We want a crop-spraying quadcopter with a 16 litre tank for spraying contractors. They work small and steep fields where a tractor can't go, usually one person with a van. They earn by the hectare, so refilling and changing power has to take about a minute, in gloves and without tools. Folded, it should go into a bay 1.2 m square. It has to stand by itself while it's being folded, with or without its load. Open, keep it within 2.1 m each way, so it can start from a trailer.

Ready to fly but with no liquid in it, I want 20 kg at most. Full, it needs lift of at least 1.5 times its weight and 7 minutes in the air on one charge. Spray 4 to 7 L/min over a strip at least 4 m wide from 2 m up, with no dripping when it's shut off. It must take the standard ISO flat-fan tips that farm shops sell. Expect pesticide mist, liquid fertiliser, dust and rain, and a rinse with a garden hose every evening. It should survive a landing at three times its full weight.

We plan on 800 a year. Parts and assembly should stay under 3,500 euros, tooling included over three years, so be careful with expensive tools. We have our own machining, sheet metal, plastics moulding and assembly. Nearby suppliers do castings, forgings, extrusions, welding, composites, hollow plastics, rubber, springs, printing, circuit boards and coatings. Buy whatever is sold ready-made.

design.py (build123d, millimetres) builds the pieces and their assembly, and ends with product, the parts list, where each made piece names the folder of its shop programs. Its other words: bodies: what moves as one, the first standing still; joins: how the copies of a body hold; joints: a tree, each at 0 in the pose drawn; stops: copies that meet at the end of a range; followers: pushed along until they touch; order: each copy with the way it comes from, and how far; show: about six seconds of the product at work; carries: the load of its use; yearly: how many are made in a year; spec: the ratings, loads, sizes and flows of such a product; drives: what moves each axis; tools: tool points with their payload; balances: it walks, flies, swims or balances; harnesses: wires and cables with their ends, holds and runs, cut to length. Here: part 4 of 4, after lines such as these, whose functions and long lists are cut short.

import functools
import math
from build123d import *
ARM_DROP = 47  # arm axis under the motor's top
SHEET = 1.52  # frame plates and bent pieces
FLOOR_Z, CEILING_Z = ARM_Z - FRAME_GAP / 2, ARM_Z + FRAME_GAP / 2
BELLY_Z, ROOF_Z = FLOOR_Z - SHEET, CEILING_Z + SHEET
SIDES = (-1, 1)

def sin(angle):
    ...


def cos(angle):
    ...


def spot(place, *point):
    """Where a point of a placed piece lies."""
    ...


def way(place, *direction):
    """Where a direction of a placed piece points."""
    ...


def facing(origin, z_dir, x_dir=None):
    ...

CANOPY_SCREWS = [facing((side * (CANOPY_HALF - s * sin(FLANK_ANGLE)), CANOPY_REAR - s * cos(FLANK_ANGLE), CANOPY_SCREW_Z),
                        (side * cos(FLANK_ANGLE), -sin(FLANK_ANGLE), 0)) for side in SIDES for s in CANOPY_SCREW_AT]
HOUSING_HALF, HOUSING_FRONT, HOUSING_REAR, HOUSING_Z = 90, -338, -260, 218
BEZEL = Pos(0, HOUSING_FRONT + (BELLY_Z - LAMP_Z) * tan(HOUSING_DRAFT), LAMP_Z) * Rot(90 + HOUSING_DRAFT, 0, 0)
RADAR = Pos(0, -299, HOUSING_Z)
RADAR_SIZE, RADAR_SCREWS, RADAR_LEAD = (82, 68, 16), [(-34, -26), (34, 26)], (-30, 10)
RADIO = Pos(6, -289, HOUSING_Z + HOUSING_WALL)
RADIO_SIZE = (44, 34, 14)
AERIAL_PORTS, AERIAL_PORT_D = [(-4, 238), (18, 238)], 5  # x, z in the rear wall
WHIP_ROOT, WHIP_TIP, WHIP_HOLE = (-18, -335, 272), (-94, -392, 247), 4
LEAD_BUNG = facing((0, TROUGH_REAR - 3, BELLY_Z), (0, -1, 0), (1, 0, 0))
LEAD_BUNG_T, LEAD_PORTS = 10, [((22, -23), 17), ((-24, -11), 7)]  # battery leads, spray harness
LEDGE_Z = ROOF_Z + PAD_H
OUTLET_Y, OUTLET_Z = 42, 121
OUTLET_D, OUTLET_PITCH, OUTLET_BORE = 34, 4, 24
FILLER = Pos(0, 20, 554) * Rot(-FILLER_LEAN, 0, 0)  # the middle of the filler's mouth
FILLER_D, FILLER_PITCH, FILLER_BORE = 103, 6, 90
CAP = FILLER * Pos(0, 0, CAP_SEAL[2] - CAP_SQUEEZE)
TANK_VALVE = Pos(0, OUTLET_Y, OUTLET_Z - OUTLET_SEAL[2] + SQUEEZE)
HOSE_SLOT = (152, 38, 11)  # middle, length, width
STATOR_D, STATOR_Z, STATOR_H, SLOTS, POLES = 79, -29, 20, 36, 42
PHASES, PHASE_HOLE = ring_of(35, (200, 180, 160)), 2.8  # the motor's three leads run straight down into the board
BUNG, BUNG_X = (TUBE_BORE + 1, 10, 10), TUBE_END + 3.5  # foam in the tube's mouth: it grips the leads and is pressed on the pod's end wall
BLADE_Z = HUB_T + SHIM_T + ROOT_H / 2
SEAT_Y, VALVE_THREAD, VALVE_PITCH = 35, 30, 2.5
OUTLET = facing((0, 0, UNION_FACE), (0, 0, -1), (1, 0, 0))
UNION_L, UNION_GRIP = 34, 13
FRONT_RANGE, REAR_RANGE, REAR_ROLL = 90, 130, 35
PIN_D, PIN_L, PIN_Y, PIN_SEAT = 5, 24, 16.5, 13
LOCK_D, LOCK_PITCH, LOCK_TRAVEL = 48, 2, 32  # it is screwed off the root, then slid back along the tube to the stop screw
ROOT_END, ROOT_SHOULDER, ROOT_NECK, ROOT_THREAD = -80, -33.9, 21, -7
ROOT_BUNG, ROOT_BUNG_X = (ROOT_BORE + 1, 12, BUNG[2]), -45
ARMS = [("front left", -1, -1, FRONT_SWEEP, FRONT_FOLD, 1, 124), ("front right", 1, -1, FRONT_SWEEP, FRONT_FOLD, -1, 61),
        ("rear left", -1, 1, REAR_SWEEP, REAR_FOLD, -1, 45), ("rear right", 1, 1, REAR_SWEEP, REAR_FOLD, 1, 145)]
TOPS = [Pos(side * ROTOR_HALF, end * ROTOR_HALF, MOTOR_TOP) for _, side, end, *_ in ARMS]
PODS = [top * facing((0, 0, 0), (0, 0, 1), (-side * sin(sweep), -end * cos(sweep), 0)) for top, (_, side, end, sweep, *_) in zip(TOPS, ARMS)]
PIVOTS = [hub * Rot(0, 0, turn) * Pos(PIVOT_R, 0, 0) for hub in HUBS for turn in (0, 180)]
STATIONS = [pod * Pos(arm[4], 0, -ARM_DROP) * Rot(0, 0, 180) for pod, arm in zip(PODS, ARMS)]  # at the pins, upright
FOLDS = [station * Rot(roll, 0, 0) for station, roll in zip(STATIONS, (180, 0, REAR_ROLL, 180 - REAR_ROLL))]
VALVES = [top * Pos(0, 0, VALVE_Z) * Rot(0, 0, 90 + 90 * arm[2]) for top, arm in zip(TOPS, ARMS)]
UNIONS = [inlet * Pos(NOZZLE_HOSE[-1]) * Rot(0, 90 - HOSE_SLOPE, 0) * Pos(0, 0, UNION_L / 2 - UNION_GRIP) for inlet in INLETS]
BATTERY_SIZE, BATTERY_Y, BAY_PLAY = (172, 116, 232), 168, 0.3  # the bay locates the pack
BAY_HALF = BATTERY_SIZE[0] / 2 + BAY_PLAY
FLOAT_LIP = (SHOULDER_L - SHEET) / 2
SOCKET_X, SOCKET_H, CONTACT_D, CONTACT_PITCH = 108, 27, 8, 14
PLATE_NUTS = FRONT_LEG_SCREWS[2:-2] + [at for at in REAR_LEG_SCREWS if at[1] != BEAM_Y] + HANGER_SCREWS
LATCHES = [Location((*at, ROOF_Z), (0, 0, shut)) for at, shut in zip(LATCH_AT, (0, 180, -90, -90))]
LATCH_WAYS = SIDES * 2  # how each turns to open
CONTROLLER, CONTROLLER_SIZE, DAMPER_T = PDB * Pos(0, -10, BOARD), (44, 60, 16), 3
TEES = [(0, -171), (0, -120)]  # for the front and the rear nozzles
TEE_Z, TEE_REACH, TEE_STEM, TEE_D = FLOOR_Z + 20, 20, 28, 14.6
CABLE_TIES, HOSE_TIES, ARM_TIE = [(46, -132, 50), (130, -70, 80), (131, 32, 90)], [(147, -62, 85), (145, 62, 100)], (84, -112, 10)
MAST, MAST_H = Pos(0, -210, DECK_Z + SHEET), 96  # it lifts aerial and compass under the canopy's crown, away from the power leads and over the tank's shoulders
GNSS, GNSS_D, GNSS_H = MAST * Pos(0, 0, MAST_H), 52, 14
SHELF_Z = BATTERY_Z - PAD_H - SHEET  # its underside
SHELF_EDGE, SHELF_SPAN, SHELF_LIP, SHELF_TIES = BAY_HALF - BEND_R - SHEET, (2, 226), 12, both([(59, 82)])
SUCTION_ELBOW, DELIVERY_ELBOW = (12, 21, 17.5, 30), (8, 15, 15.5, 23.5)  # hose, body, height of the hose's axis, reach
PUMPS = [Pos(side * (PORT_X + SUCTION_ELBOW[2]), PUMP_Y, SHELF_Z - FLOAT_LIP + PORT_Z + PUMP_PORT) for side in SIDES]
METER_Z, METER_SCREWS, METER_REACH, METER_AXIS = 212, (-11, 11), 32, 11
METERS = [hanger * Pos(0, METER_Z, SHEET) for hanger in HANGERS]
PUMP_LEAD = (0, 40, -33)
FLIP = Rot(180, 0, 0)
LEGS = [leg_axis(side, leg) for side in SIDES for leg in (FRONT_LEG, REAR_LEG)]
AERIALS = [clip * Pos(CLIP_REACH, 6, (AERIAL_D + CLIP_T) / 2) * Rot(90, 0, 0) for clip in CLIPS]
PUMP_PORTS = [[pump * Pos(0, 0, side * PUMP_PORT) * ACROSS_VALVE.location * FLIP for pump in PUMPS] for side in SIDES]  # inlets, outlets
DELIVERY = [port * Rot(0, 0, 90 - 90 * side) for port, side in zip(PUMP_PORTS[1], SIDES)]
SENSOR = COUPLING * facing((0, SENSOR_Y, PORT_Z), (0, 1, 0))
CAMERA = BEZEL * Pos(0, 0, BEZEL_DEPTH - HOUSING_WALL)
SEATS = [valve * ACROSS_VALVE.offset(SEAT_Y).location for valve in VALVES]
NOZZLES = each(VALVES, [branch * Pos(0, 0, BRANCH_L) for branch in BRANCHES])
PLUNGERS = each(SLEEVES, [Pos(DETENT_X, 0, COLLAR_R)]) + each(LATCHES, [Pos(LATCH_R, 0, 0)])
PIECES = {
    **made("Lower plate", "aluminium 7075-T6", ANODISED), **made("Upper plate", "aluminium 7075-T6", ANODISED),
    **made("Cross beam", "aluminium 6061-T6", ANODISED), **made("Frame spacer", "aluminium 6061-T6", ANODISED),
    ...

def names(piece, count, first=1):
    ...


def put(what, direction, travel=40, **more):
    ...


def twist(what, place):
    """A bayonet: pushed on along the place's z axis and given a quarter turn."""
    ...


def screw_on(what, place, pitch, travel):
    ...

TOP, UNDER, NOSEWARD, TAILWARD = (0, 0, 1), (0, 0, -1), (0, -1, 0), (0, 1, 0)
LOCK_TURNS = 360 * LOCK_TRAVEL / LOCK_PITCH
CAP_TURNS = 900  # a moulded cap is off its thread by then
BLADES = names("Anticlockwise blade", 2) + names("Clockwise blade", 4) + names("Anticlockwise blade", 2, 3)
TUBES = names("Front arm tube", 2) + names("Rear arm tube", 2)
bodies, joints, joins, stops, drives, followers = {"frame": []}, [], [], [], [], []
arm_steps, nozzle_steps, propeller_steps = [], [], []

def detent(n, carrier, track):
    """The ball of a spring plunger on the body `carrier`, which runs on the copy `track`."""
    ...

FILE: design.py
for k, (name, side, end, *_) in enumerate(ARMS):
    def own(piece, count=0):
        """This arm's copy of a piece, or its list of copies."""
        return names(piece, count, count * k + 1) if count else f"{piece}-{k + 1}"

    fold, tube, blades = FOLDS[k], TUBES[k], BLADES[2 * k:2 * k + 2]
    outward, inward, pin, valve_way = way(fold, 1, 0, 0), way(fold, -1, 0, 0), way(fold, 0, 0, 1), way(VALVES[k], 0, 1, 0)
    outer, inner, washers, union_seal = own("Bearing outer ring", 2), own("Bearing inner ring", 2), own("Blade washer", 4), f"Nozzle seal-{9 + k}"
    bodies[f"{name} arm"] = [
        tube, union_seal, *outer, *own("Pinch screw", 4), *own("Motor screw", 4), *own("Pod screw", 4), *own("Stem screw", 3), *own("Lead seal", 3),
        *[copy for piece in ("Controller screw", "Nozzle seal", "Nozzle tip", "Nozzle cap") for copy in own(piece, 2)],
        *map(own, ("Arm plug", "Slot grommet", "Motor mount", "Mount cap", "Motor stator", "Motor winding", "Heat pad", "Speed controller",
                   "Stop screw", "Harness bung", "Pod gasket", "Pod cover", "Pod lens", "Stem socket", "Stem",
                   "Valve body", "Ear clamp", "Diaphragm", "Valve plunger", "Valve spring", "Twin collar", "Twin body", "Nozzle fitting", "Nozzle hose", "Union"))]
    bodies[f"{name} sleeve"], bodies[f"{name} valve cap"] = [*map(own, ("Lock sleeve", "Sleeve O-ring", "Detent plunger"))], [own("Valve cap")]
    bodies[f"{name} rotor"] = [*map(own, ("Motor bell", "Motor circlip", "Hub", "Hub strap")), *inner, *own("Hub screw", 4), *washers[::2],
                               *[copy for piece in ("Blade wave washer", "Hub post", "Strap screw", "Pivot bush", "Pivot screw") for copy in own(piece, 2)]]
    joints += [
        {"name": f"{name} fold", "type": "hinge", "on": "frame", "moves": f"{name} arm", "at": spot(fold, 0, PIN_Y, 0), "axis": pin,
         "range": [0, REAR_RANGE if end > 0 else FRONT_RANGE], "after": {f"{name} lock": LOCK_TURNS}, "holds_by": [own("Fold wave washer"), own("Arm plug")]},
        {"name": f"{name} lock", "type": "screw", "on": f"{name} arm", "moves": f"{name} sleeve", "at": spot(fold, 0, 0, 0), "axis": outward, "pitch": LOCK_PITCH,
         "range": [0, LOCK_TURNS], "comes_out": True, "holds_by": [own("Sleeve O-ring"), tube]},
        {"name": f"{name} valve cap", "type": "screw", "on": f"{name} arm", "moves": f"{name} valve cap", "at": spot(SEATS[k], 0, 0, 0), "axis": valve_way, "pitch": VALVE_PITCH,
         "range": [0, CAP_TURNS], "comes_out": True},
        {"name": f"{name} rotor", "type": "hinge", "on": f"{name} arm", "moves": f"{name} rotor", "at": spot(TOPS[k], 0, 0, -20), "axis": (0, 0, ARMS[k][5])}]
    detent(k + 1, f"{name} sleeve", own("Arm plug"))
    drives.append({"joint": f"{name} rotor", "by": [own("Motor stator"), own("Motor bell")], "rated": 3, "peak": 5, "speed": 6 * 4750})
    stops += [{"joint": f"{name} lock", "at": 0, "between": [own("Lock sleeve"), own("Arm plug")]},
              {"joint": f"{name} lock", "at": LOCK_TURNS, "between": [own("Lock sleeve"), own("Stop screw")]},
              {"joint": f"{name} fold", "at": 0, "between": [own("Arm plug"), own("Arm root")]},
              {"joint": f"{name} fold", "at": REAR_RANGE, "between": [own("Arm plug"), own("Arm root")]} if end > 0 else
              {"joint": f"{name} fold", "at": FRONT_RANGE, "between": [tube, own("Frame spacer")]}]
    for j, blade in enumerate(blades):
        bodies[f"{name} blade {j + 1}"] = [blade, washers[2 * j + 1]]
        joints.append({"name": f"{name} blade {j + 1}", "type": "hinge", "on": f"{name} rotor", "moves": f"{name} blade {j + 1}", "at": spot(PIVOTS[2 * k + j], 0, 0, BLADE_Z),
                       "axis": TOP, "range": [-118, 118], "holds_by": [own("Blade wave washer", 2)[j], washers[2 * j + 1]]})
    joins += [[own("Arm plug"), tube, "glue"], [own("Motor mount"), tube, "clamp"], [own("Slot grommet"), tube, "snap"],
              [own("Fold pin"), own("Arm root"), "press"],  # in flight the sleeve shuts it in as well
              [own("Harness bung"), tube, "press"], *[[seal, own("Motor mount"), "press"] for seal in own("Lead seal", 3)],
              *[[ring, own("Motor stator"), "press"] for ring in outer], *[[ring, own("Motor bell"), "press"] for ring in inner],
              [own("Motor circlip"), own("Motor bell"), "snap"], [own("Pod lens"), own("Pod cover"), "glue"], [own("Stem"), own("Stem socket"), "glue"],
              [own("Stem"), own("Valve body"), "crimp"], [own("Ear clamp"), own("Valve body"), "crimp"],  # the crimped ear clamp shuts the slit socket on the stem
              [own("Twin body"), own("Twin collar"), "weld"],
              [own("Twin collar"), own("Valve body"), "snap"], *[[cap, own("Twin body"), "snap"] for cap in own("Nozzle cap", 2)],  # bayonets with a notch
              [own("Nozzle hose"), own("Nozzle fitting"), "press"], [own("Nozzle hose"), own("Union"), "press"]]  # toothed collets grip the hose
    root_bungs = [own("Root bung")] if end < 0 else []
    joins += [[bung, own("Arm root"), "press"] for bung in root_bungs]
    arm_steps += [
        # The shaft is pressed in while a tube through the empty lower seat backs the upper bearing's inner ring;
        # the lower bearing follows under a sleeve that bears on both its rings, with bell and stator held
        {"group": f"{name} drive", "steps": [
            {"put": [own("Motor stator"), own("Motor winding")]}, put([outer[0], inner[0]], TOP), put(own("Motor bell"), TOP, 50), put([outer[1], inner[1]], UNDER),
            put(own("Motor circlip"), UNDER), put(own("Motor mount"), UNDER, 50), put(own("Motor screw", 4), UNDER), put([own("Heat pad"), *own("Lead seal", 3)], UNDER),
            put(own("Speed controller"), UNDER), put(own("Controller screw", 2), UNDER)]},
        {"group": f"{name} sleeve", "steps": [{"put": [own("Lock sleeve")]}, put(own("Sleeve O-ring"), outward)]},
        {"group": f"{name} arm", "steps": [
            {"put": [tube]}, put(own("Arm plug"), inward, 80), put(own("Arm root"), inward, 60), put(own("Fold wave washer"), way(fold, 0, 1, 0)),
            put(own("Fold pin"), pin, 50), put(f"@{name} sleeve", outward, ARMS[k][4]), put(own("Stop screw"), UNDER),
            put([own("Detent plunger"), own("Detent ball")], way(PLUNGERS[k], 0, 0, 1)),
            put(own("Slot grommet"), UNDER), put(own("Harness bung"), outward), *[put(bung, inward, 50) for bung in root_bungs]]},
        # Each arm is bolted down before it gets its drive
        put(f"@{name} arm", TOP, 80), put(own("Clamp cap", 2), TOP), put(own("Clamp bolt", 4), UNDER, 45),
        put(f"@{name} drive", outward, 60), put(own("Mount cap"), UNDER), put(own("Pinch screw", 4), TOP)]
    nozzle_steps += [
        {"group": f"{name} pod cover", "steps": [{"put": [own("Pod cover")]}, put(own("Pod lens"), TOP), put(own("Stem socket"), UNDER), put(own("Stem screw", 3), TOP),
                                                 put(own("Stem"), UNDER, 50), put(own("Pod gasket"), TOP)]},
        put(f"@{name} pod cover", UNDER), put(own("Pod screw", 4), UNDER),
        {"group": f"{name} nozzle", "steps": [
            {"put": [own("Valve body")]}, put(own("Ear clamp"), TOP), put(own("Nozzle fitting"), TOP),
            *[put(own(piece), valve_way) for piece in ("Diaphragm", "Valve plunger", "Valve spring")], screw_on(own("Valve cap"), SEATS[k], VALVE_PITCH, 12),
            {"group": f"{name} twin", "steps": [{"put": [own("Twin collar")]}, put(own("Twin body"), UNDER)]}, put(union_seal, UNDER), twist(f"@{name} twin", VALVES[k] * OUTLET),
            *[step for seal, tip, cap, place in zip(own("Nozzle seal", 2), own("Nozzle tip", 2), own("Nozzle cap", 2), NOZZLES[2 * k:]) for step in (
                {"group": cap.lower(), "steps": [{"put": [cap]}, put(tip, way(place, 0, 0, -1)), put(seal, way(place, 0, 0, -1))]}, twist(f"@{cap.lower()}", place))],
            put(own("Nozzle hose"), TOP), put(own("Union"), way(UNIONS[k], 0, 0, 1))]},
        put(f"@{name} nozzle", UNDER)]
    propeller_steps += [
        put(own("Hub"), TOP), put(own("Hub screw", 4), TOP), put(washers[::2], TOP), put(blades, TOP), put(washers[1::2], TOP),
        put(own("Blade wave washer", 2) + own("Hub post", 2), TOP), put(own("Hub strap"), TOP), put(own("Pivot bush", 2), TOP),
        put(own("Strap screw", 2) + own("Pivot screw", 2), TOP)]

bodies |= {"tank": ["Tank-1", "Outlet seal-1", "Tank valve-1", "Valve O-ring-1", "Suction screen-1"],
           "tank cap": ["Tank cap-1", "Cap seal-1", "Cap vent-1"], "battery": ["Battery-1"]}
joints += [
    {"name": "tank", "type": "slide", "on": "frame", "moves": "tank", "at": (0, OUTLET_Y, LEDGE_Z), "axis": TOP, "range": [0, 420], "comes_out": True,
     "holds_by": "hand", "after": {"left tank latch": 90, "right tank latch": 90}},
    {"name": "tank cap", "type": "screw", "on": "tank", "moves": "tank cap", "at": spot(FILLER, 0, 0, 0), "axis": way(FILLER, 0, 0, 1), "pitch": FILLER_PITCH,
     "range": [0, CAP_TURNS], "comes_out": True},
    {"name": "battery", "type": "slide", "on": "frame", "moves": "battery", "at": (0, BATTERY_Y, ROOF_Z), "axis": TOP, "range": [0, 260], "comes_out": True,
     "holds_by": "hand", "after": {"left latch": 90, "right latch": 90}}]
stops += [{"joint": "tank", "at": 0, "between": ["Tank-1", "Tank pad-1"]}, {"joint": "battery", "at": 0, "between": ["Battery-1", "Battery pad-1"]}]
LATCH_COPIES = names("Battery latch", 2) + names("Tank latch", 2)
for n, (name, latch, place, turn) in enumerate(zip(("left latch", "right latch", "left tank latch", "right tank latch"), LATCH_COPIES, LATCHES, LATCH_WAYS), len(ARMS) + 1):
    bodies[name] = [latch, f"Detent plunger-{n}"]
    joints.append({"name": name, "type": "hinge", "on": "frame", "moves": name, "at": spot(place, 0, 0, 0), "axis": (0, 0, turn), "range": [0, 90],
                   "holds_by": [f"Detent ball-{n}", "Upper plate-1"]})
    stops += [{"joint": name, "at": angle, "between": [latch, "Upper plate-1"]} for angle in (0, 90)]
    detent(n, name, "Upper plate-1")
for k, name in enumerate(("left", "right"), 1):
    bodies[f"{name} pump"] = [f"Pump rotor-{k}"]
    joints.append({"name": f"{name} pump", "type": "hinge", "on": "frame", "moves": f"{name} pump", "at": spot(PUMPS[k - 1], 0, 76, 0), "axis": TAILWARD})
    drives.append({"joint": f"{name} pump", "by": [f"Pump-{k}", f"Pump rotor-{k}"], "rated": 0.2, "peak": 0.3, "speed": 6 * 3000})
    joins += [[f"Suction hose-{k}", f"Suction elbow-{k}", "press"], [f"Suction hose-{k}", f"Suction fitting-{k}", "press"],  # toothed collets
              [f"Tee-{k}", f"Grommet-{k}", "press"], [f"Lamp lens-{k}", "Lamp bezel-1", "glue"]]
joins += [
    *[[nut, "Lower plate-1", "press"] for nut in names("Plate nut", len(PLATE_NUTS))], *[[nut, "Cross beam-1", "press"] for nut in names("Beam nut", 10)],
    *[[nut, "Upper plate-1", "press"] for nut in names("Latch nut", 4)],
    *[[nut, "Canopy bridge-1", "press"] for nut in names("Bridge nut", 4)], *[[nut, "Pump shelf-1", "press"] for nut in names("Shelf nut", 4)],
    *[[f"Root dowel-{k}", f"Arm clamp-{clamp}", "press"] for k, clamp in enumerate((2, 4, 5, 7), 1)], *[[ring, "Lower plate-1", "snap"] for ring in names("Grommet", 2)],
    *[[ring, "Lower plate-1" if k < 2 else "Pump shelf-1", "snap"] for k, ring in enumerate(names("Float grommet", 6))],
    ["Suction screen-1", "Tank valve-1", "press"], ["Lead bung-1", "Lower plate-1", "glue"],
    # The pads are self-adhesive, and receiver and radio stand on double-sided tape
    *[[pad, "Upper plate-1", "glue"] for pad in names("Tank pad", 4)], *[[pad, "Pump shelf-1", "glue"] for pad in names("Battery pad", 4)],
    ["Damping pad-1", "Distribution board-1", "glue"], ["Flight controller-1", "Damping pad-1", "glue"], ["Satellite receiver-1", "Receiver mast-1", "glue"],
    ["Radio-1", "Lamp housing-1", "glue"], ["Camera-1", "Lamp bezel-1", "glue"], ["Whip aerial-1", "Lamp housing-1", "snap"],
    ["Cap seal-1", "Tank cap-1", "press"], ["Cap vent-1", "Tank cap-1", "snap"], ["Aerial clip-1", "Video aerial-1", "clamp"], ["Aerial clip-2", "Control aerial-1", "clamp"]]

order = [
    {"put": ["Lower plate-1"]}, put(names("Plate nut", len(PLATE_NUTS)), TOP), put(names("Grommet", 2) + names("Float grommet", 2), TOP), put(names("Tee", 2), TOP),
    put(names("Fold catch", 2), TOP), put(names("Catch screw", 2), TOP), put(names("Catch nut", 2), UNDER),
    {"group": "beam", "steps": [{"put": ["Cross beam-1"]}, {"put": names("Beam nut", 6), "path": [(0, 0, 5), (0, 30, 0)]},
                                {"put": names("Beam nut", 4, 7), "path": [(0, 0, -5), (0, 30, 0)]}]},
    put("@beam", TOP), put(names("Frame spacer", 12) + names("Tank guide", 2) + names("Board standoff", 6), TOP, 100),
    put(names("Lower plate screw", 10) + names("Guide screw", 8) + names("Board screw", 6), UNDER),
    put("Battery socket-1", TOP, 60), put(names("Socket screw", 2), UNDER),
    {"group": "spray unit", "steps": [
        {"put": ["Pump shelf-1"]}, put(names("Shelf nut", 2), (1, 0, 0), 10), put(names("Shelf nut", 2, 3), (-1, 0, 0), 10),
        put(names("Battery pad", 4) + names("Float grommet", 4, 3), TOP),
        put("Tank coupling-1", UNDER), put(names("Coupling screw", 4), TOP), put(names("Coupling nut", 4), UNDER), put("Level sensor-1", TAILWARD),
        *[step for k, side in enumerate(SIDES, 1) for step in (
            put(f"Suction elbow-{k}", (side, 0, 0)), put(f"Suction hose-{k}", TAILWARD),
            {"group": f"pump {k}", "steps": [{"put": [f"Pump-{k}", f"Pump rotor-{k}"]}, put(f"Suction fitting-{k}", NOSEWARD), put(f"Delivery elbow-{k}", NOSEWARD)]},
            put(f"@pump {k}", TAILWARD, 130))],
        put(names("Pump screw", 8), TOP),
        *[step for k, side in enumerate(SIDES, 1) for step in (
            {"group": f"hanger {k}", "steps": [{"put": [f"Battery hanger-{k}"]}, put(f"Flow meter-{k}", (side, 0, 0)), put(names("Meter screw", 2, 2 * k - 1), (-side, 0, 0))]},
            put(f"@hanger {k}", (side, 0, 0)), put(names("Shelf screw", 2, 2 * k - 1), (side, 0, 0)))]]},
    put("@spray unit", UNDER), put(names("Hanger screw", 4), UNDER),
    put(names("Leg socket", 4), UNDER), put(names("Leg socket screw", 16), UNDER, 15),
    put("Left skid-1", way(LEGS[0], 0, 0, 1), 60), put("Right skid-1", way(LEGS[2], 0, 0, 1), 60), put(names("Leg bolt", 3) + ["Long leg bolt-1"], NOSEWARD, 50),
    put("Aerial clip-1", TAILWARD), put(names("Leg nut", 4), TAILWARD, 20), put("Video aerial-1", way(AERIALS[0], 0, 0, 1)),
    put(names("Leg clamp", 2), NOSEWARD), put(names("Leg clamp", 2, 3), TAILWARD), put("Leg brace-1", TAILWARD), put("Aerial spacer-1", NOSEWARD), put("Aerial clip-2", NOSEWARD),
    put(names("Leg clamp bolt", 2) + ["Brace bolt-1", "Aerial bolt-1"], NOSEWARD), put(names("Brace nut", 4), TAILWARD, 20), put("Control aerial-1", UNDER),
    put(names("Arm clamp", 8), TOP, 60), put(names("Root dowel", 4), TOP), *arm_steps, put("Lead bung-1", UNDER),
    put("Distribution board-1", TOP), put(names("Board screw", 6, 7), TOP), put("Damping pad-1", TOP), put("Flight controller-1", TOP),
    {"group": "lamps", "steps": [{"put": ["Lamp bezel-1"]}, put(names("Lamp lens", 2) + ["Camera-1"], way(BEZEL, 0, 0, -1)), put("Lamp board-1", way(BEZEL, 0, 0, -1)),
                                 put(names("Lamp board screw", 2), way(BEZEL, 0, 0, -1))]},
    {"group": "housing", "steps": [
        {"put": ["Lamp housing-1"]}, put("@lamps", way(BEZEL, 0, 0, 1)), put(names("Bezel screw", 2), way(BEZEL, 0, 0, 1)), put(names("Bezel nut", 2), way(BEZEL, 0, 0, -1), 12),
        put("Terrain radar-1", UNDER), put(names("Radar screw", 2), TOP, 110), put("Radio-1", TOP, 110), put("Whip aerial-1", NOSEWARD)]},
    put("@housing", UNDER), put(names("Housing screw", 4), TOP),
    *nozzle_steps,
    {"group": "roof", "steps": [{"put": ["Upper plate-1"]}, put(names("Latch nut", 4), UNDER), put(names("Tank pad", 4), TOP)]},
    put("@roof", TOP), put(names("Upper plate screw", 14) + names("Clamp screw", 12), TOP), put(names("Bridge spacer", 4), TOP),
    {"group": "bridge", "steps": [{"put": ["Canopy bridge-1"]}, *[put(f"Bridge nut-{k}", way(place, 0, 0, -1), 10) for k, place in enumerate(CANOPY_SCREWS, 1)],
                                  put("Receiver mast-1", TOP), put("Mast screw-1", UNDER)]},
    put("@bridge", TOP), put(names("Bridge bolt", 4), TOP), put("Satellite receiver-1", TOP),
    *propeller_steps, put("Canopy-1", NOSEWARD, 240), *[put(f"Canopy screw-{k}", way(place, 0, 0, 1)) for k, place in enumerate(CANOPY_SCREWS, 1)],
    put("Tail cover-1", TOP, 80), put(names("Tail screw", 2), TOP),
    {"group": "cap", "steps": [{"put": ["Tank cap-1"]}, put("Cap seal-1", way(CAP, 0, 0, -1)), put("Cap vent-1", way(CAP, 0, 0, 1))]},
    {"group": "valve", "steps": [{"put": ["Tank valve-1"]}, put("Outlet seal-1", TOP), put("Suction screen-1", TOP), put("Valve O-ring-1", UNDER)]},
    {"group": "tank", "steps": [{"put": ["Tank-1"]}, screw_on("@valve", TANK_VALVE * FLIP, OUTLET_PITCH, 40), screw_on("@cap", CAP, FILLER_PITCH, 24)]},
    *[{"group": f"latch {n}", "steps": [{"put": [latch]}, put([f"Detent plunger-{n + len(ARMS)}", f"Detent ball-{n + len(ARMS)}"], TOP)]}
      for n, latch in enumerate(LATCH_COPIES, 1)],
    put("@tank", TOP, 420), *[{"put": [f"@latch {n}"], "path": [(0, 0, 2), (0, 40, 0), (0, 0, 60)]} for n in (3, 4)], put(names("Latch screw", 2, 3), TOP),
    put("Battery-1", TOP, 260), put("@latch 1", TOP), put("@latch 2", TOP), put(names("Latch screw", 2), TOP)]


# ---------------------------------------------------------------- wiring and hoses
# VBAT        44.4 V from the battery behind its slow 250 A fuse and switch: 112 A at a full hover, 132 A with all drives at their rating, 265 A for seconds
#             at full thrust. Two 25 mm2 leads to the distribution board, then an XT90 (45 A, 90 A peak) and a twisted AWG10 pair to each speed controller
#             (throttle M1 to M4), which limits its motor's three AWG12 phases to 65 A. No fuse lies in an arm: a quadcopter can't spare one.
# VPUMP       44.4 V, 1.8 A, 2.7 A peak behind F1 and F3: the two pumps, each with its own controller (PUMP1, PUMP2), on sealed M8 plugs in the spray harness
# +12V        0.4 A from U1 behind F4: lamps (switched by Q1) and terrain radar (CAN), in the nose harness
# +12V_RADIO  0.5 A from U1 behind F6: radio (TX, RX) and, through it, the camera, in the nose harness
# +5V         0.7 A from U2 behind F5: flight controller and satellite receiver alone
# +5V_SPRAY   0.05 A from U3, which limits its current, behind F7: flow meters (FLOW1, FLOW2) on sealed M5 plugs, and level sensor (LEVEL)
# The pilot's stop switch ends the throttle signals through the radio; the battery's switch cuts all rails.
VOLTS, HOVER_AMPS, MOTOR_AMPS = 44.4, 28, 40
DRIVE_AMPS = 0.8 * MOTOR_AMPS  # from the battery: the propeller takes the rated torque at 80% duty
PHASE_AMPS = round(MOTOR_AMPS * math.sqrt(2 / 3))  # each phase conducts two thirds of the time
BATTERY_AMPS = 4 * DRIVE_AMPS + 4
# Nets of the distribution board's sockets, pin by pin
CONTROLLER_PINS = ["+5V", "GND", "+5V", "GND", "M1", "M2", "M3", "M4", "PUMP1", "PUMP2", "FLOW1", "FLOW2", "LEVEL", "VSENSE", "LAMP", "GND", "CANH", "CANL", "TX", "RX"]
SPRAY_PINS = ["VPUMP1", "GND", "PUMP1", "VPUMP2", "GND", "PUMP2", "+5V_SPRAY", "GND", "FLOW1", "+5V_SPRAY", "GND", "FLOW2", "+5V_SPRAY", "GND", "LEVEL", None]
NOSE_PINS = ["+12V", "LAMP_RETURN", "+12V", "GND", "CANH", "CANL", "+12V_RADIO", "GND", "TX", "RX"]
RIGHT, LEFT = (1, 0, 0), (-1, 0, 0)


def socket(ref, **more):
    return {"board": "Distribution board-1", "ref": ref, **more}


def terminal(on, by, place, at, out, row=None, **more):
    return {"on": on, "by": by, "at": spot(place, *at), "out": way(place, *out), **({"row": way(place, *row)} if row else {}), **more}


def leads(nets, start, first, end, amps, size="AWG26"):
    """Wires from the pins of one plug, from its pin `first` on, to pins 1, 2 and so on of another."""
    colours = {"GND": "black", "LAMP_RETURN": "black", "CANH": "yellow", "CANL": "green", "RX": "blue"} | {net: "red" for net in nets if net.startswith(("+", "VPUMP"))}
    return [[net, f"{start}.{first + k}", f"{end}.{k + 1}", f"{size} {colours.get(net, 'white')}", amps if colours.get(net) in ("red", "black") else 0.01]
            for k, net in enumerate(nets)]


def plate_tie(bridge, side, z):
    x, y, turn = bridge
    return {"tie": "Lower plate-1", "at": (side * x, y, z), "along": (side * cos(turn), sin(turn), 0)}


def on_side(side, *run):
    """A run that is given for the right side."""
    return [(side * item[0], *item[1:]) if isinstance(item, tuple) else item for item in run]


def hose(d, start, end):
    return {"kind": f"PU hose {d}x{d * 2 // 3} white", "d": d, "from": start, "to": end}


harnesses = []
for k, (name, side, end, *_) in enumerate(ARMS):
    n, pod, fold, rear = k + 1, PODS[k], FOLDS[k], end > 0
    # The braided leads lie above the hose through hinge and tube, where both keep the slack that folding takes
    upper, lower = [[spot(STATIONS[k], x, 0, z) for x in (ROOT_END, -20, 20, 70)[not rear:]] for z in (3, -6)]
    to_nozzle = [*lower, spot(pod, 220, 0, -ARM_DROP - 6), spot(pod, HOSE_SLOT[0], 0, -ARM_DROP - 19), "nozzle"]
    if rear:
        holds = {"plugs": {"at": (side * 33, -236, 382), "along": (-side * 0.5, 0.8, -0.3)}, "tie": plate_tie(ARM_TIE, side, FLOOR_Z + 7)}
        inboard = [{"via": on_side(side, "plugs", 190, (19, -212, 361), (17, -165, 358), (45, -125, 336), "tie"), "cover": "twisted"}, ["tee", 70, "tie"],
                   {"via": [*on_side(side, "tie", 780, (118, -100, 337), (129, -75, 345)), *upper, "pod"], "cover": "braid"},
                   [*on_side(side, "tie", 754, (118, -100, 328), (129, -75, 336)), *to_nozzle]]
    else:
        holds = {"plugs": {"at": (side * 8, -222, 363), "along": (0, 1, -1)},
                 "root": {"by": f"Root bung-{n}", "at": spot(fold, ROOT_BUNG_X, 0, 0), "along": way(fold, 1, 0, 0)}}
        inboard = [{"via": on_side(side, "plugs", 102, (7, -204, 349), (14, -186, 349), (36, -187, 348), "root"), "cover": "twisted"}, ["tee", 66, "root"],
                   {"via": ["root", 538, *upper, "pod"], "cover": "braid"}, ["root", 528, *to_nozzle]]
    # The drive comes with its leads soldered on and sealed; they are drawn through the open tube as it is pushed on, and plugged in later
    harnesses.append(
        {"name": f"{name} arm", "after": f"@{name} drive",
         "ends": {"power": socket(f"J{n + 1}", after="Board screw-12", fitted_in_place=True), "throttle": socket(f"J{n + 5}", after="Board screw-12", keyed="label"),
                  "drive": {"board": f"Speed controller-{n}", "ref": "J1", "out": way(pod, 1, 0, -0.3)},
                  "tee": terminal(f"Tee-{1 + rear}", "fitting", Pos(*TEES[rear], TEE_Z), (side * TEE_REACH, 0, 0), (side, 0, 0)),
                  "nozzle": terminal(f"Union-{n}", "fitting", UNIONS[k], (0, 0, UNION_L / 2 + 3), TOP, after=f"@{name} nozzle")},
         "holds": holds | {"pod": {"by": f"Harness bung-{n}", "at": spot(pod, BUNG_X, 0, -ARM_DROP), "along": way(pod, *LEFT)}},
         "runs": [["power", 51 if rear else 54, "plugs"], ["throttle", 70, "plugs"], *inboard, ["pod", 25.5, "drive"]],
         "wires": [["VBAT", "power.2", "drive.1", "AWG10 silicone red", DRIVE_AMPS], ["GND", "power.1", "drive.2", "AWG10 silicone black", DRIVE_AMPS],
                   [f"M{n}>THROTTLE", "throttle.1", "drive.3", "AWG26 silicone white", 0.01], ["GND", "throttle.2", "drive.4", "AWG26 silicone black", 0.01]],
         "cables": [hose(6, "tee", "nozzle")]})
    harnesses += [
        {"name": f"{name} phase {phase}", "after": f"Speed controller-{n}",
         "ends": {"motor": terminal(f"Motor winding-{n}", "lead", pod, (*at, STATOR_Z - 2.5), UNDER), "drive": {"board": f"Speed controller-{n}", "ref": f"J{j}", "out": TOP}},
         "runs": [["motor", 9.3, "drive"]], "wires": [[phase, "motor.1", "drive.1", "AWG12 silicone black", PHASE_AMPS]]}
        for j, (phase, at) in enumerate(zip("UVW", PHASES[::-1]), 2)]

for k, (name, side) in enumerate(zip(("front", "rear"), SIDES)):
    meter = [terminal(f"Flow meter-{k + 1}", "fitting", METERS[k], (0, up * METER_REACH, METER_AXIS), (0, up, 0)) for up in SIDES]
    harnesses += [
        {"name": f"{name} pump hose", "after": "@spray unit",
         "ends": {"pump": terminal(f"Delivery elbow-{k + 1}", "fitting", DELIVERY[k], (DELIVERY_ELBOW[3], 0, DELIVERY_ELBOW[2]), RIGHT), "meter": meter[0]},
         "runs": [on_side(side, "pump", 144, (99, 118, 109), (105, 158, 137), "meter")], "cables": [hose(8, "pump", "meter")]},
        {"name": f"{name} feed hose", "after": "Flight controller-1",
         "ends": {"meter": meter[1], "tee": terminal(f"Tee-{k + 1}", "fitting", Pos(*TEES[k], TEE_Z), (0, 0, -TEE_STEM), UNDER)},
         "holds": {f"tie {j}": plate_tie(bridge, side, BELLY_Z - 4.2) for j, bridge in enumerate(HOSE_TIES, 1)},
         "runs": [on_side(side, "meter", 150, (104, 148, 272), (114, 112, 278), (134, 88, 298), "tie 2", 130, (152, 18, 304), (148, -30, 310), "tie 1", (225, 210)[k],
                          (132, -104, 298), (78, -116 + 4 * side, 282), (26, TEES[k][1] + 9 - 7 * side, 279), "tee")],
         "cables": [hose(8, "meter", "tee")]}]

RADIO_TOP = RADIO * Pos(0, 0, RADIO_SIZE[2])
CONTROLLER_TOP = CONTROLLER * Pos(0, 0, DAMPER_T + CONTROLLER_SIZE[2])
BUNG_HOLDS = [{"by": "Lead bung-1", "at": spot(LEAD_BUNG, *at, LEAD_BUNG_T / 2), "along": TAILWARD} for at, _ in LEAD_PORTS]
HANGER_POST = BAY_HALF + SHEET + 2.6, BATTERY_Y - 49
harnesses += [
    {"name": "Battery leads", "after": "Flight controller-1",
     "ends": {"board": socket("J1", out=UNDER),
              "socket": terminal("Battery socket-1", "lead", Pos(SOCKET_X, BATTERY_Y, FLOOR_Z + FLOAT_LIP), (0, 0, 0), UNDER, TAILWARD, pitch=CONTACT_PITCH)},
     "holds": {"bung": BUNG_HOLDS[0], **{f"tie {j}": plate_tie(bridge, 1, BELLY_Z - 9.2) for j, bridge in enumerate(CABLE_TIES, 1)}},
     "runs": [["board", 70, (18, -226, 294), "bung"],
              {"via": ["bung", 77, "tie 1", 118, (72, -112, 303), (106, -104, 302), "tie 2", 108, (132, -12, 301), "tie 3"], "cover": "twisted"},
              ["tie 3", 176, (126, 66, 302), (108, 90, 296), (101, 114, 292), (105, 146, 290), "socket"]],
     "wires": [["VBAT", "board.1", "socket.1", "25 mm2 silicone red", BATTERY_AMPS], ["GND", "board.2", "socket.2", "25 mm2 silicone black", BATTERY_AMPS]]},
    {"name": "Spray", "after": "Flight controller-1",
     "ends": {"board": socket("J11"), "level": terminal("Level sensor-1", "lead", SENSOR, (0, 0, 12), TOP),
              **{f"pump {n}": terminal(f"Pump-{n}", "M8 3", pump, PUMP_LEAD, NOSEWARD, RIGHT, keyed="coloured rings") for n, pump in enumerate(PUMPS, 1)},
              **{f"meter {n}": terminal(f"Flow meter-{n}", "M5 3", METERS[n - 1], (-17 * side, 0, METER_AXIS), (-side, 0, 0), TOP, keyed="length") for n,
                 side in enumerate(SIDES, 1)}},
     "holds": {"bung": BUNG_HOLDS[1], **{f"tie {j}": plate_tie(bridge, -1, BELLY_Z - 3.2) for j, bridge in enumerate(CABLE_TIES, 1)},
               **{label: {"tie": f"Battery hanger-{n}", "at": (SIDES[n - 1] * HANGER_POST[0], HANGER_POST[1], z), "along": TOP}
                  for label, n, z in (("top", 1, 250), ("post 1", 1, 165), ("post 2", 2, 165))},
               **{f"shelf {n}": {"tie": "Pump shelf-1", "at": (*at, SHELF_Z + SHEET + 3.3), "along": RIGHT} for n, at in enumerate(SHELF_TIES, 1)}},
     "runs": [{"via": on_side(-1, "board", 65, (19, -234, 302), "bung", 75, "tie 1", 115, (106, -106, 309), "tie 2", 106, (134, -12, 308), "tie 3", 140, (124, 68, 308),
                              (100, 104, 294), "top", 87, "post 1", 77, (88, 98, 139), "shelf 1"), "cover": "braid"},
              {"via": ["shelf 1", 121, (0, 86, 134), "shelf 2", 77, (88, 98, 139), "post 2", 65, "meter 2"], "cover": "braid"}, ["top", 60, "meter 1"],
              *[on_side(side, f"shelf {n}", 140, (26, 94, 133), (18, 102, 109), (19, 106, 76), (32, 120, 61), f"pump {n}") for n, side in enumerate(SIDES, 1)],
              ["shelf 1", 127, (-18, 90, 137), (-3, 100, 121), (0, 94, 91), "level"]],
     "wires": [wire for j, (unit_end, amps) in enumerate((("pump 1", 1.8), ("pump 2", 1.8), ("meter 1", 0.02), ("meter 2", 0.02), ("level", 0.02)))
               for wire in leads(SPRAY_PINS[3 * j:3 * j + 3], "board", 3 * j + 1, unit_end, amps, "AWG22" if amps > 1 else "AWG26")]},
    {"name": "Controller", "after": "Flight controller-1",
     "ends": {"board": socket("J10"), "controller": terminal("Flight controller-1", "JST PHD 2x10", CONTROLLER_TOP, (0, -10, 0), TOP, RIGHT)},
     "runs": [["board", 70, spot(CONTROLLER_TOP, 0, -25, 22), "controller"]], "wires": leads(CONTROLLER_PINS, "board", 1, "controller", 0.4)},
    {"name": "Satellite", "after": "Satellite receiver-1",
     "ends": {"receiver": terminal("Satellite receiver-1", "lead", GNSS, (-GNSS_D / 2, 0, 7), LEFT),
              "controller": terminal("Flight controller-1", "JST GH 4", CONTROLLER_TOP, (0, 12, 0), TOP, RIGHT)},
     "holds": {"tie": {"tie": "Receiver mast-1", "at": spot(MAST, 0, -6.5, 56), "along": UNDER}},
     "runs": [{"via": ["receiver", 75, (-36, -214, 464), "tie", 135, (0, -240, 404), (0, -278, 398), "controller"], "cover": "twisted"}],
     "wires": leads(["+5V", "CANH", "CANL", "GND"], "controller", 1, "receiver", 0.1)},
    {"name": "Nose", "after": "Radio-1",
     "ends": {"board": socket("J12"), "lamps": {"board": "Lamp board-1", "ref": "J1"}, "radar": terminal("Terrain radar-1", "lead", RADAR, (*RADAR_LEAD, 0), TOP),
              "radio": terminal("Radio-1", "JST GH 4", RADIO_TOP, (-17, -2, 0), TOP, TAILWARD)},
     "runs": [["board", 135, (-50, -305, 275), (-20, -318, 243), "lamps"], {"via": ["board", 150, (-62, -285, 270), "radar"], "cover": "twisted"},
              {"via": ["board", 145, (25, -290, 285), "radio"], "cover": "twisted"}],
     "wires": leads(NOSE_PINS[:2], "board", 1, "lamps", 0.2) + leads(NOSE_PINS[2:6], "board", 3, "radar", 0.13) + leads(NOSE_PINS[6:], "board", 7, "radio", 0.42)},
    {"name": "Camera", "after": "Radio-1",
     "ends": {"camera": terminal("Camera-1", "lead", CAMERA, (0, 0, -11), UNDER), "radio": terminal("Radio-1", "JST GH 3", RADIO_TOP, (10, -10, 0), TOP, RIGHT)},
     "runs": [{"via": ["camera", 65, (4, -320, 248), (13, -305, 254), "radio"], "cover": "twisted"}], "wires": leads(["+12V", "GND", "VIDEO"], "radio", 1, "camera", 0.08)}]
SEALED = [{"port": {"by": "glue", "on": "Lamp housing-1", "at": (x, HOUSING_REAR - 2.4, z - 1.6), "along": TAILWARD}} for x, z in AERIAL_PORTS]  # sealant fills each port
for copy, root, at, leaves, after, holds, run in (
        ("Video aerial-1", AERIALS[0], (-10, 4, 0), TAILWARD, "@housing", SEALED[0], [22, "port", 202, (-14, -222, 248), (-52, -156, 292), (-76, -132, 303)]),
        ("Control aerial-1", AERIALS[1], (12, 4, 0), TAILWARD, "@housing", SEALED[1], [22, "port", 154, (55, -205, 240), (98, -174, 240)]),
        ("Whip aerial-1", facing(WHIP_ROOT, NOSEWARD) * Pos(0, 0, -1), (-6, -12, 0), NOSEWARD, "Whip aerial-1", {}, [70, (-4, -316, 244), (-14, -312, 266)])):
    harnesses.append({"name": copy[:-2], "after": "Whip aerial-1",
                      "ends": {"radio": terminal("Radio-1", "U.FL", RADIO_TOP, at, TOP, exit=leaves, keyed="length"),
                               "aerial": terminal(copy, "lead", root, (0, 0, 0), UNDER, after=after)},
                      "holds": holds, "runs": [["radio", *run, "aerial"]], "cables": [{"kind": "coax", "d": 1.37, "from": "radio", "to": "aerial"}]})


# ---------------------------------------------------------------- the product
ROTORS, PUMP_SHAFTS = [f"{arm[0]} rotor" for arm in ARMS], ["left pump", "right pump"]
PARKED = {f"{name} rotor": 1440 + hand * (pod.orientation.Z + 90 + (end < 0) * side * (90 - sweep) - rest) % 360
          for (name, side, end, sweep, _, hand, rest), pod in zip(ARMS, PODS)}
SHOW = [{"move": dict.fromkeys(ROTORS, 240), "seconds": 0.8},
        {"move": dict.fromkeys(ROTORS + PUMP_SHAFTS, 1380), "seconds": 2, "steady": True, "light": True},
        {"move": PARKED, "seconds": 0.7},
        {"move": {f"{arm[0]} {joint}": to for arm in ARMS for joint, to in (("blade 1", -90), ("blade 2", 90), ("lock", LOCK_TURNS))}, "seconds": 0.9},
        {"move": {f"{arm[0]} fold": REAR_RANGE for arm in ARMS[2:]}, "seconds": 1.1},
        {"move": {f"{arm[0]} fold": FRONT_RANGE for arm in ARMS[:2]}, "seconds": 0.9}]
product = {
    "name": "Agricultural spraying quadcopter, 16 litres",
    "yearly": 800,
    "pieces": PIECES, "bodies": bodies, "joins": joins, "joints": joints, "stops": stops, "followers": followers, "drives": drives,
    "order": order, "harnesses": harnesses,
    "balances": True,
    "tools": [{"on": "Tank-1", "at": (0, -25, 350), "payload_kg": 18}],
    "carries": [{"on": ["Tank-1"], "newtons": 177}],
    "show": SHOW,
    "spec": {"grams": 17000,
             "volts": VOLTS, "watts": round(4 * HOVER_AMPS * VOLTS),
             "loads": [{"on": f"Hub-{k}", "newtons": 150, "way": TOP} for k in (2, 4)],  # full thrust on a front and a rear arm
             "flows": [{"of": "water", "bar": 0, "in": (0, OUTLET_Y, OUTLET_Z), "out": spot(PUMP_PORTS[0][1], 0, 0, -3), "bore": 6}]},
}
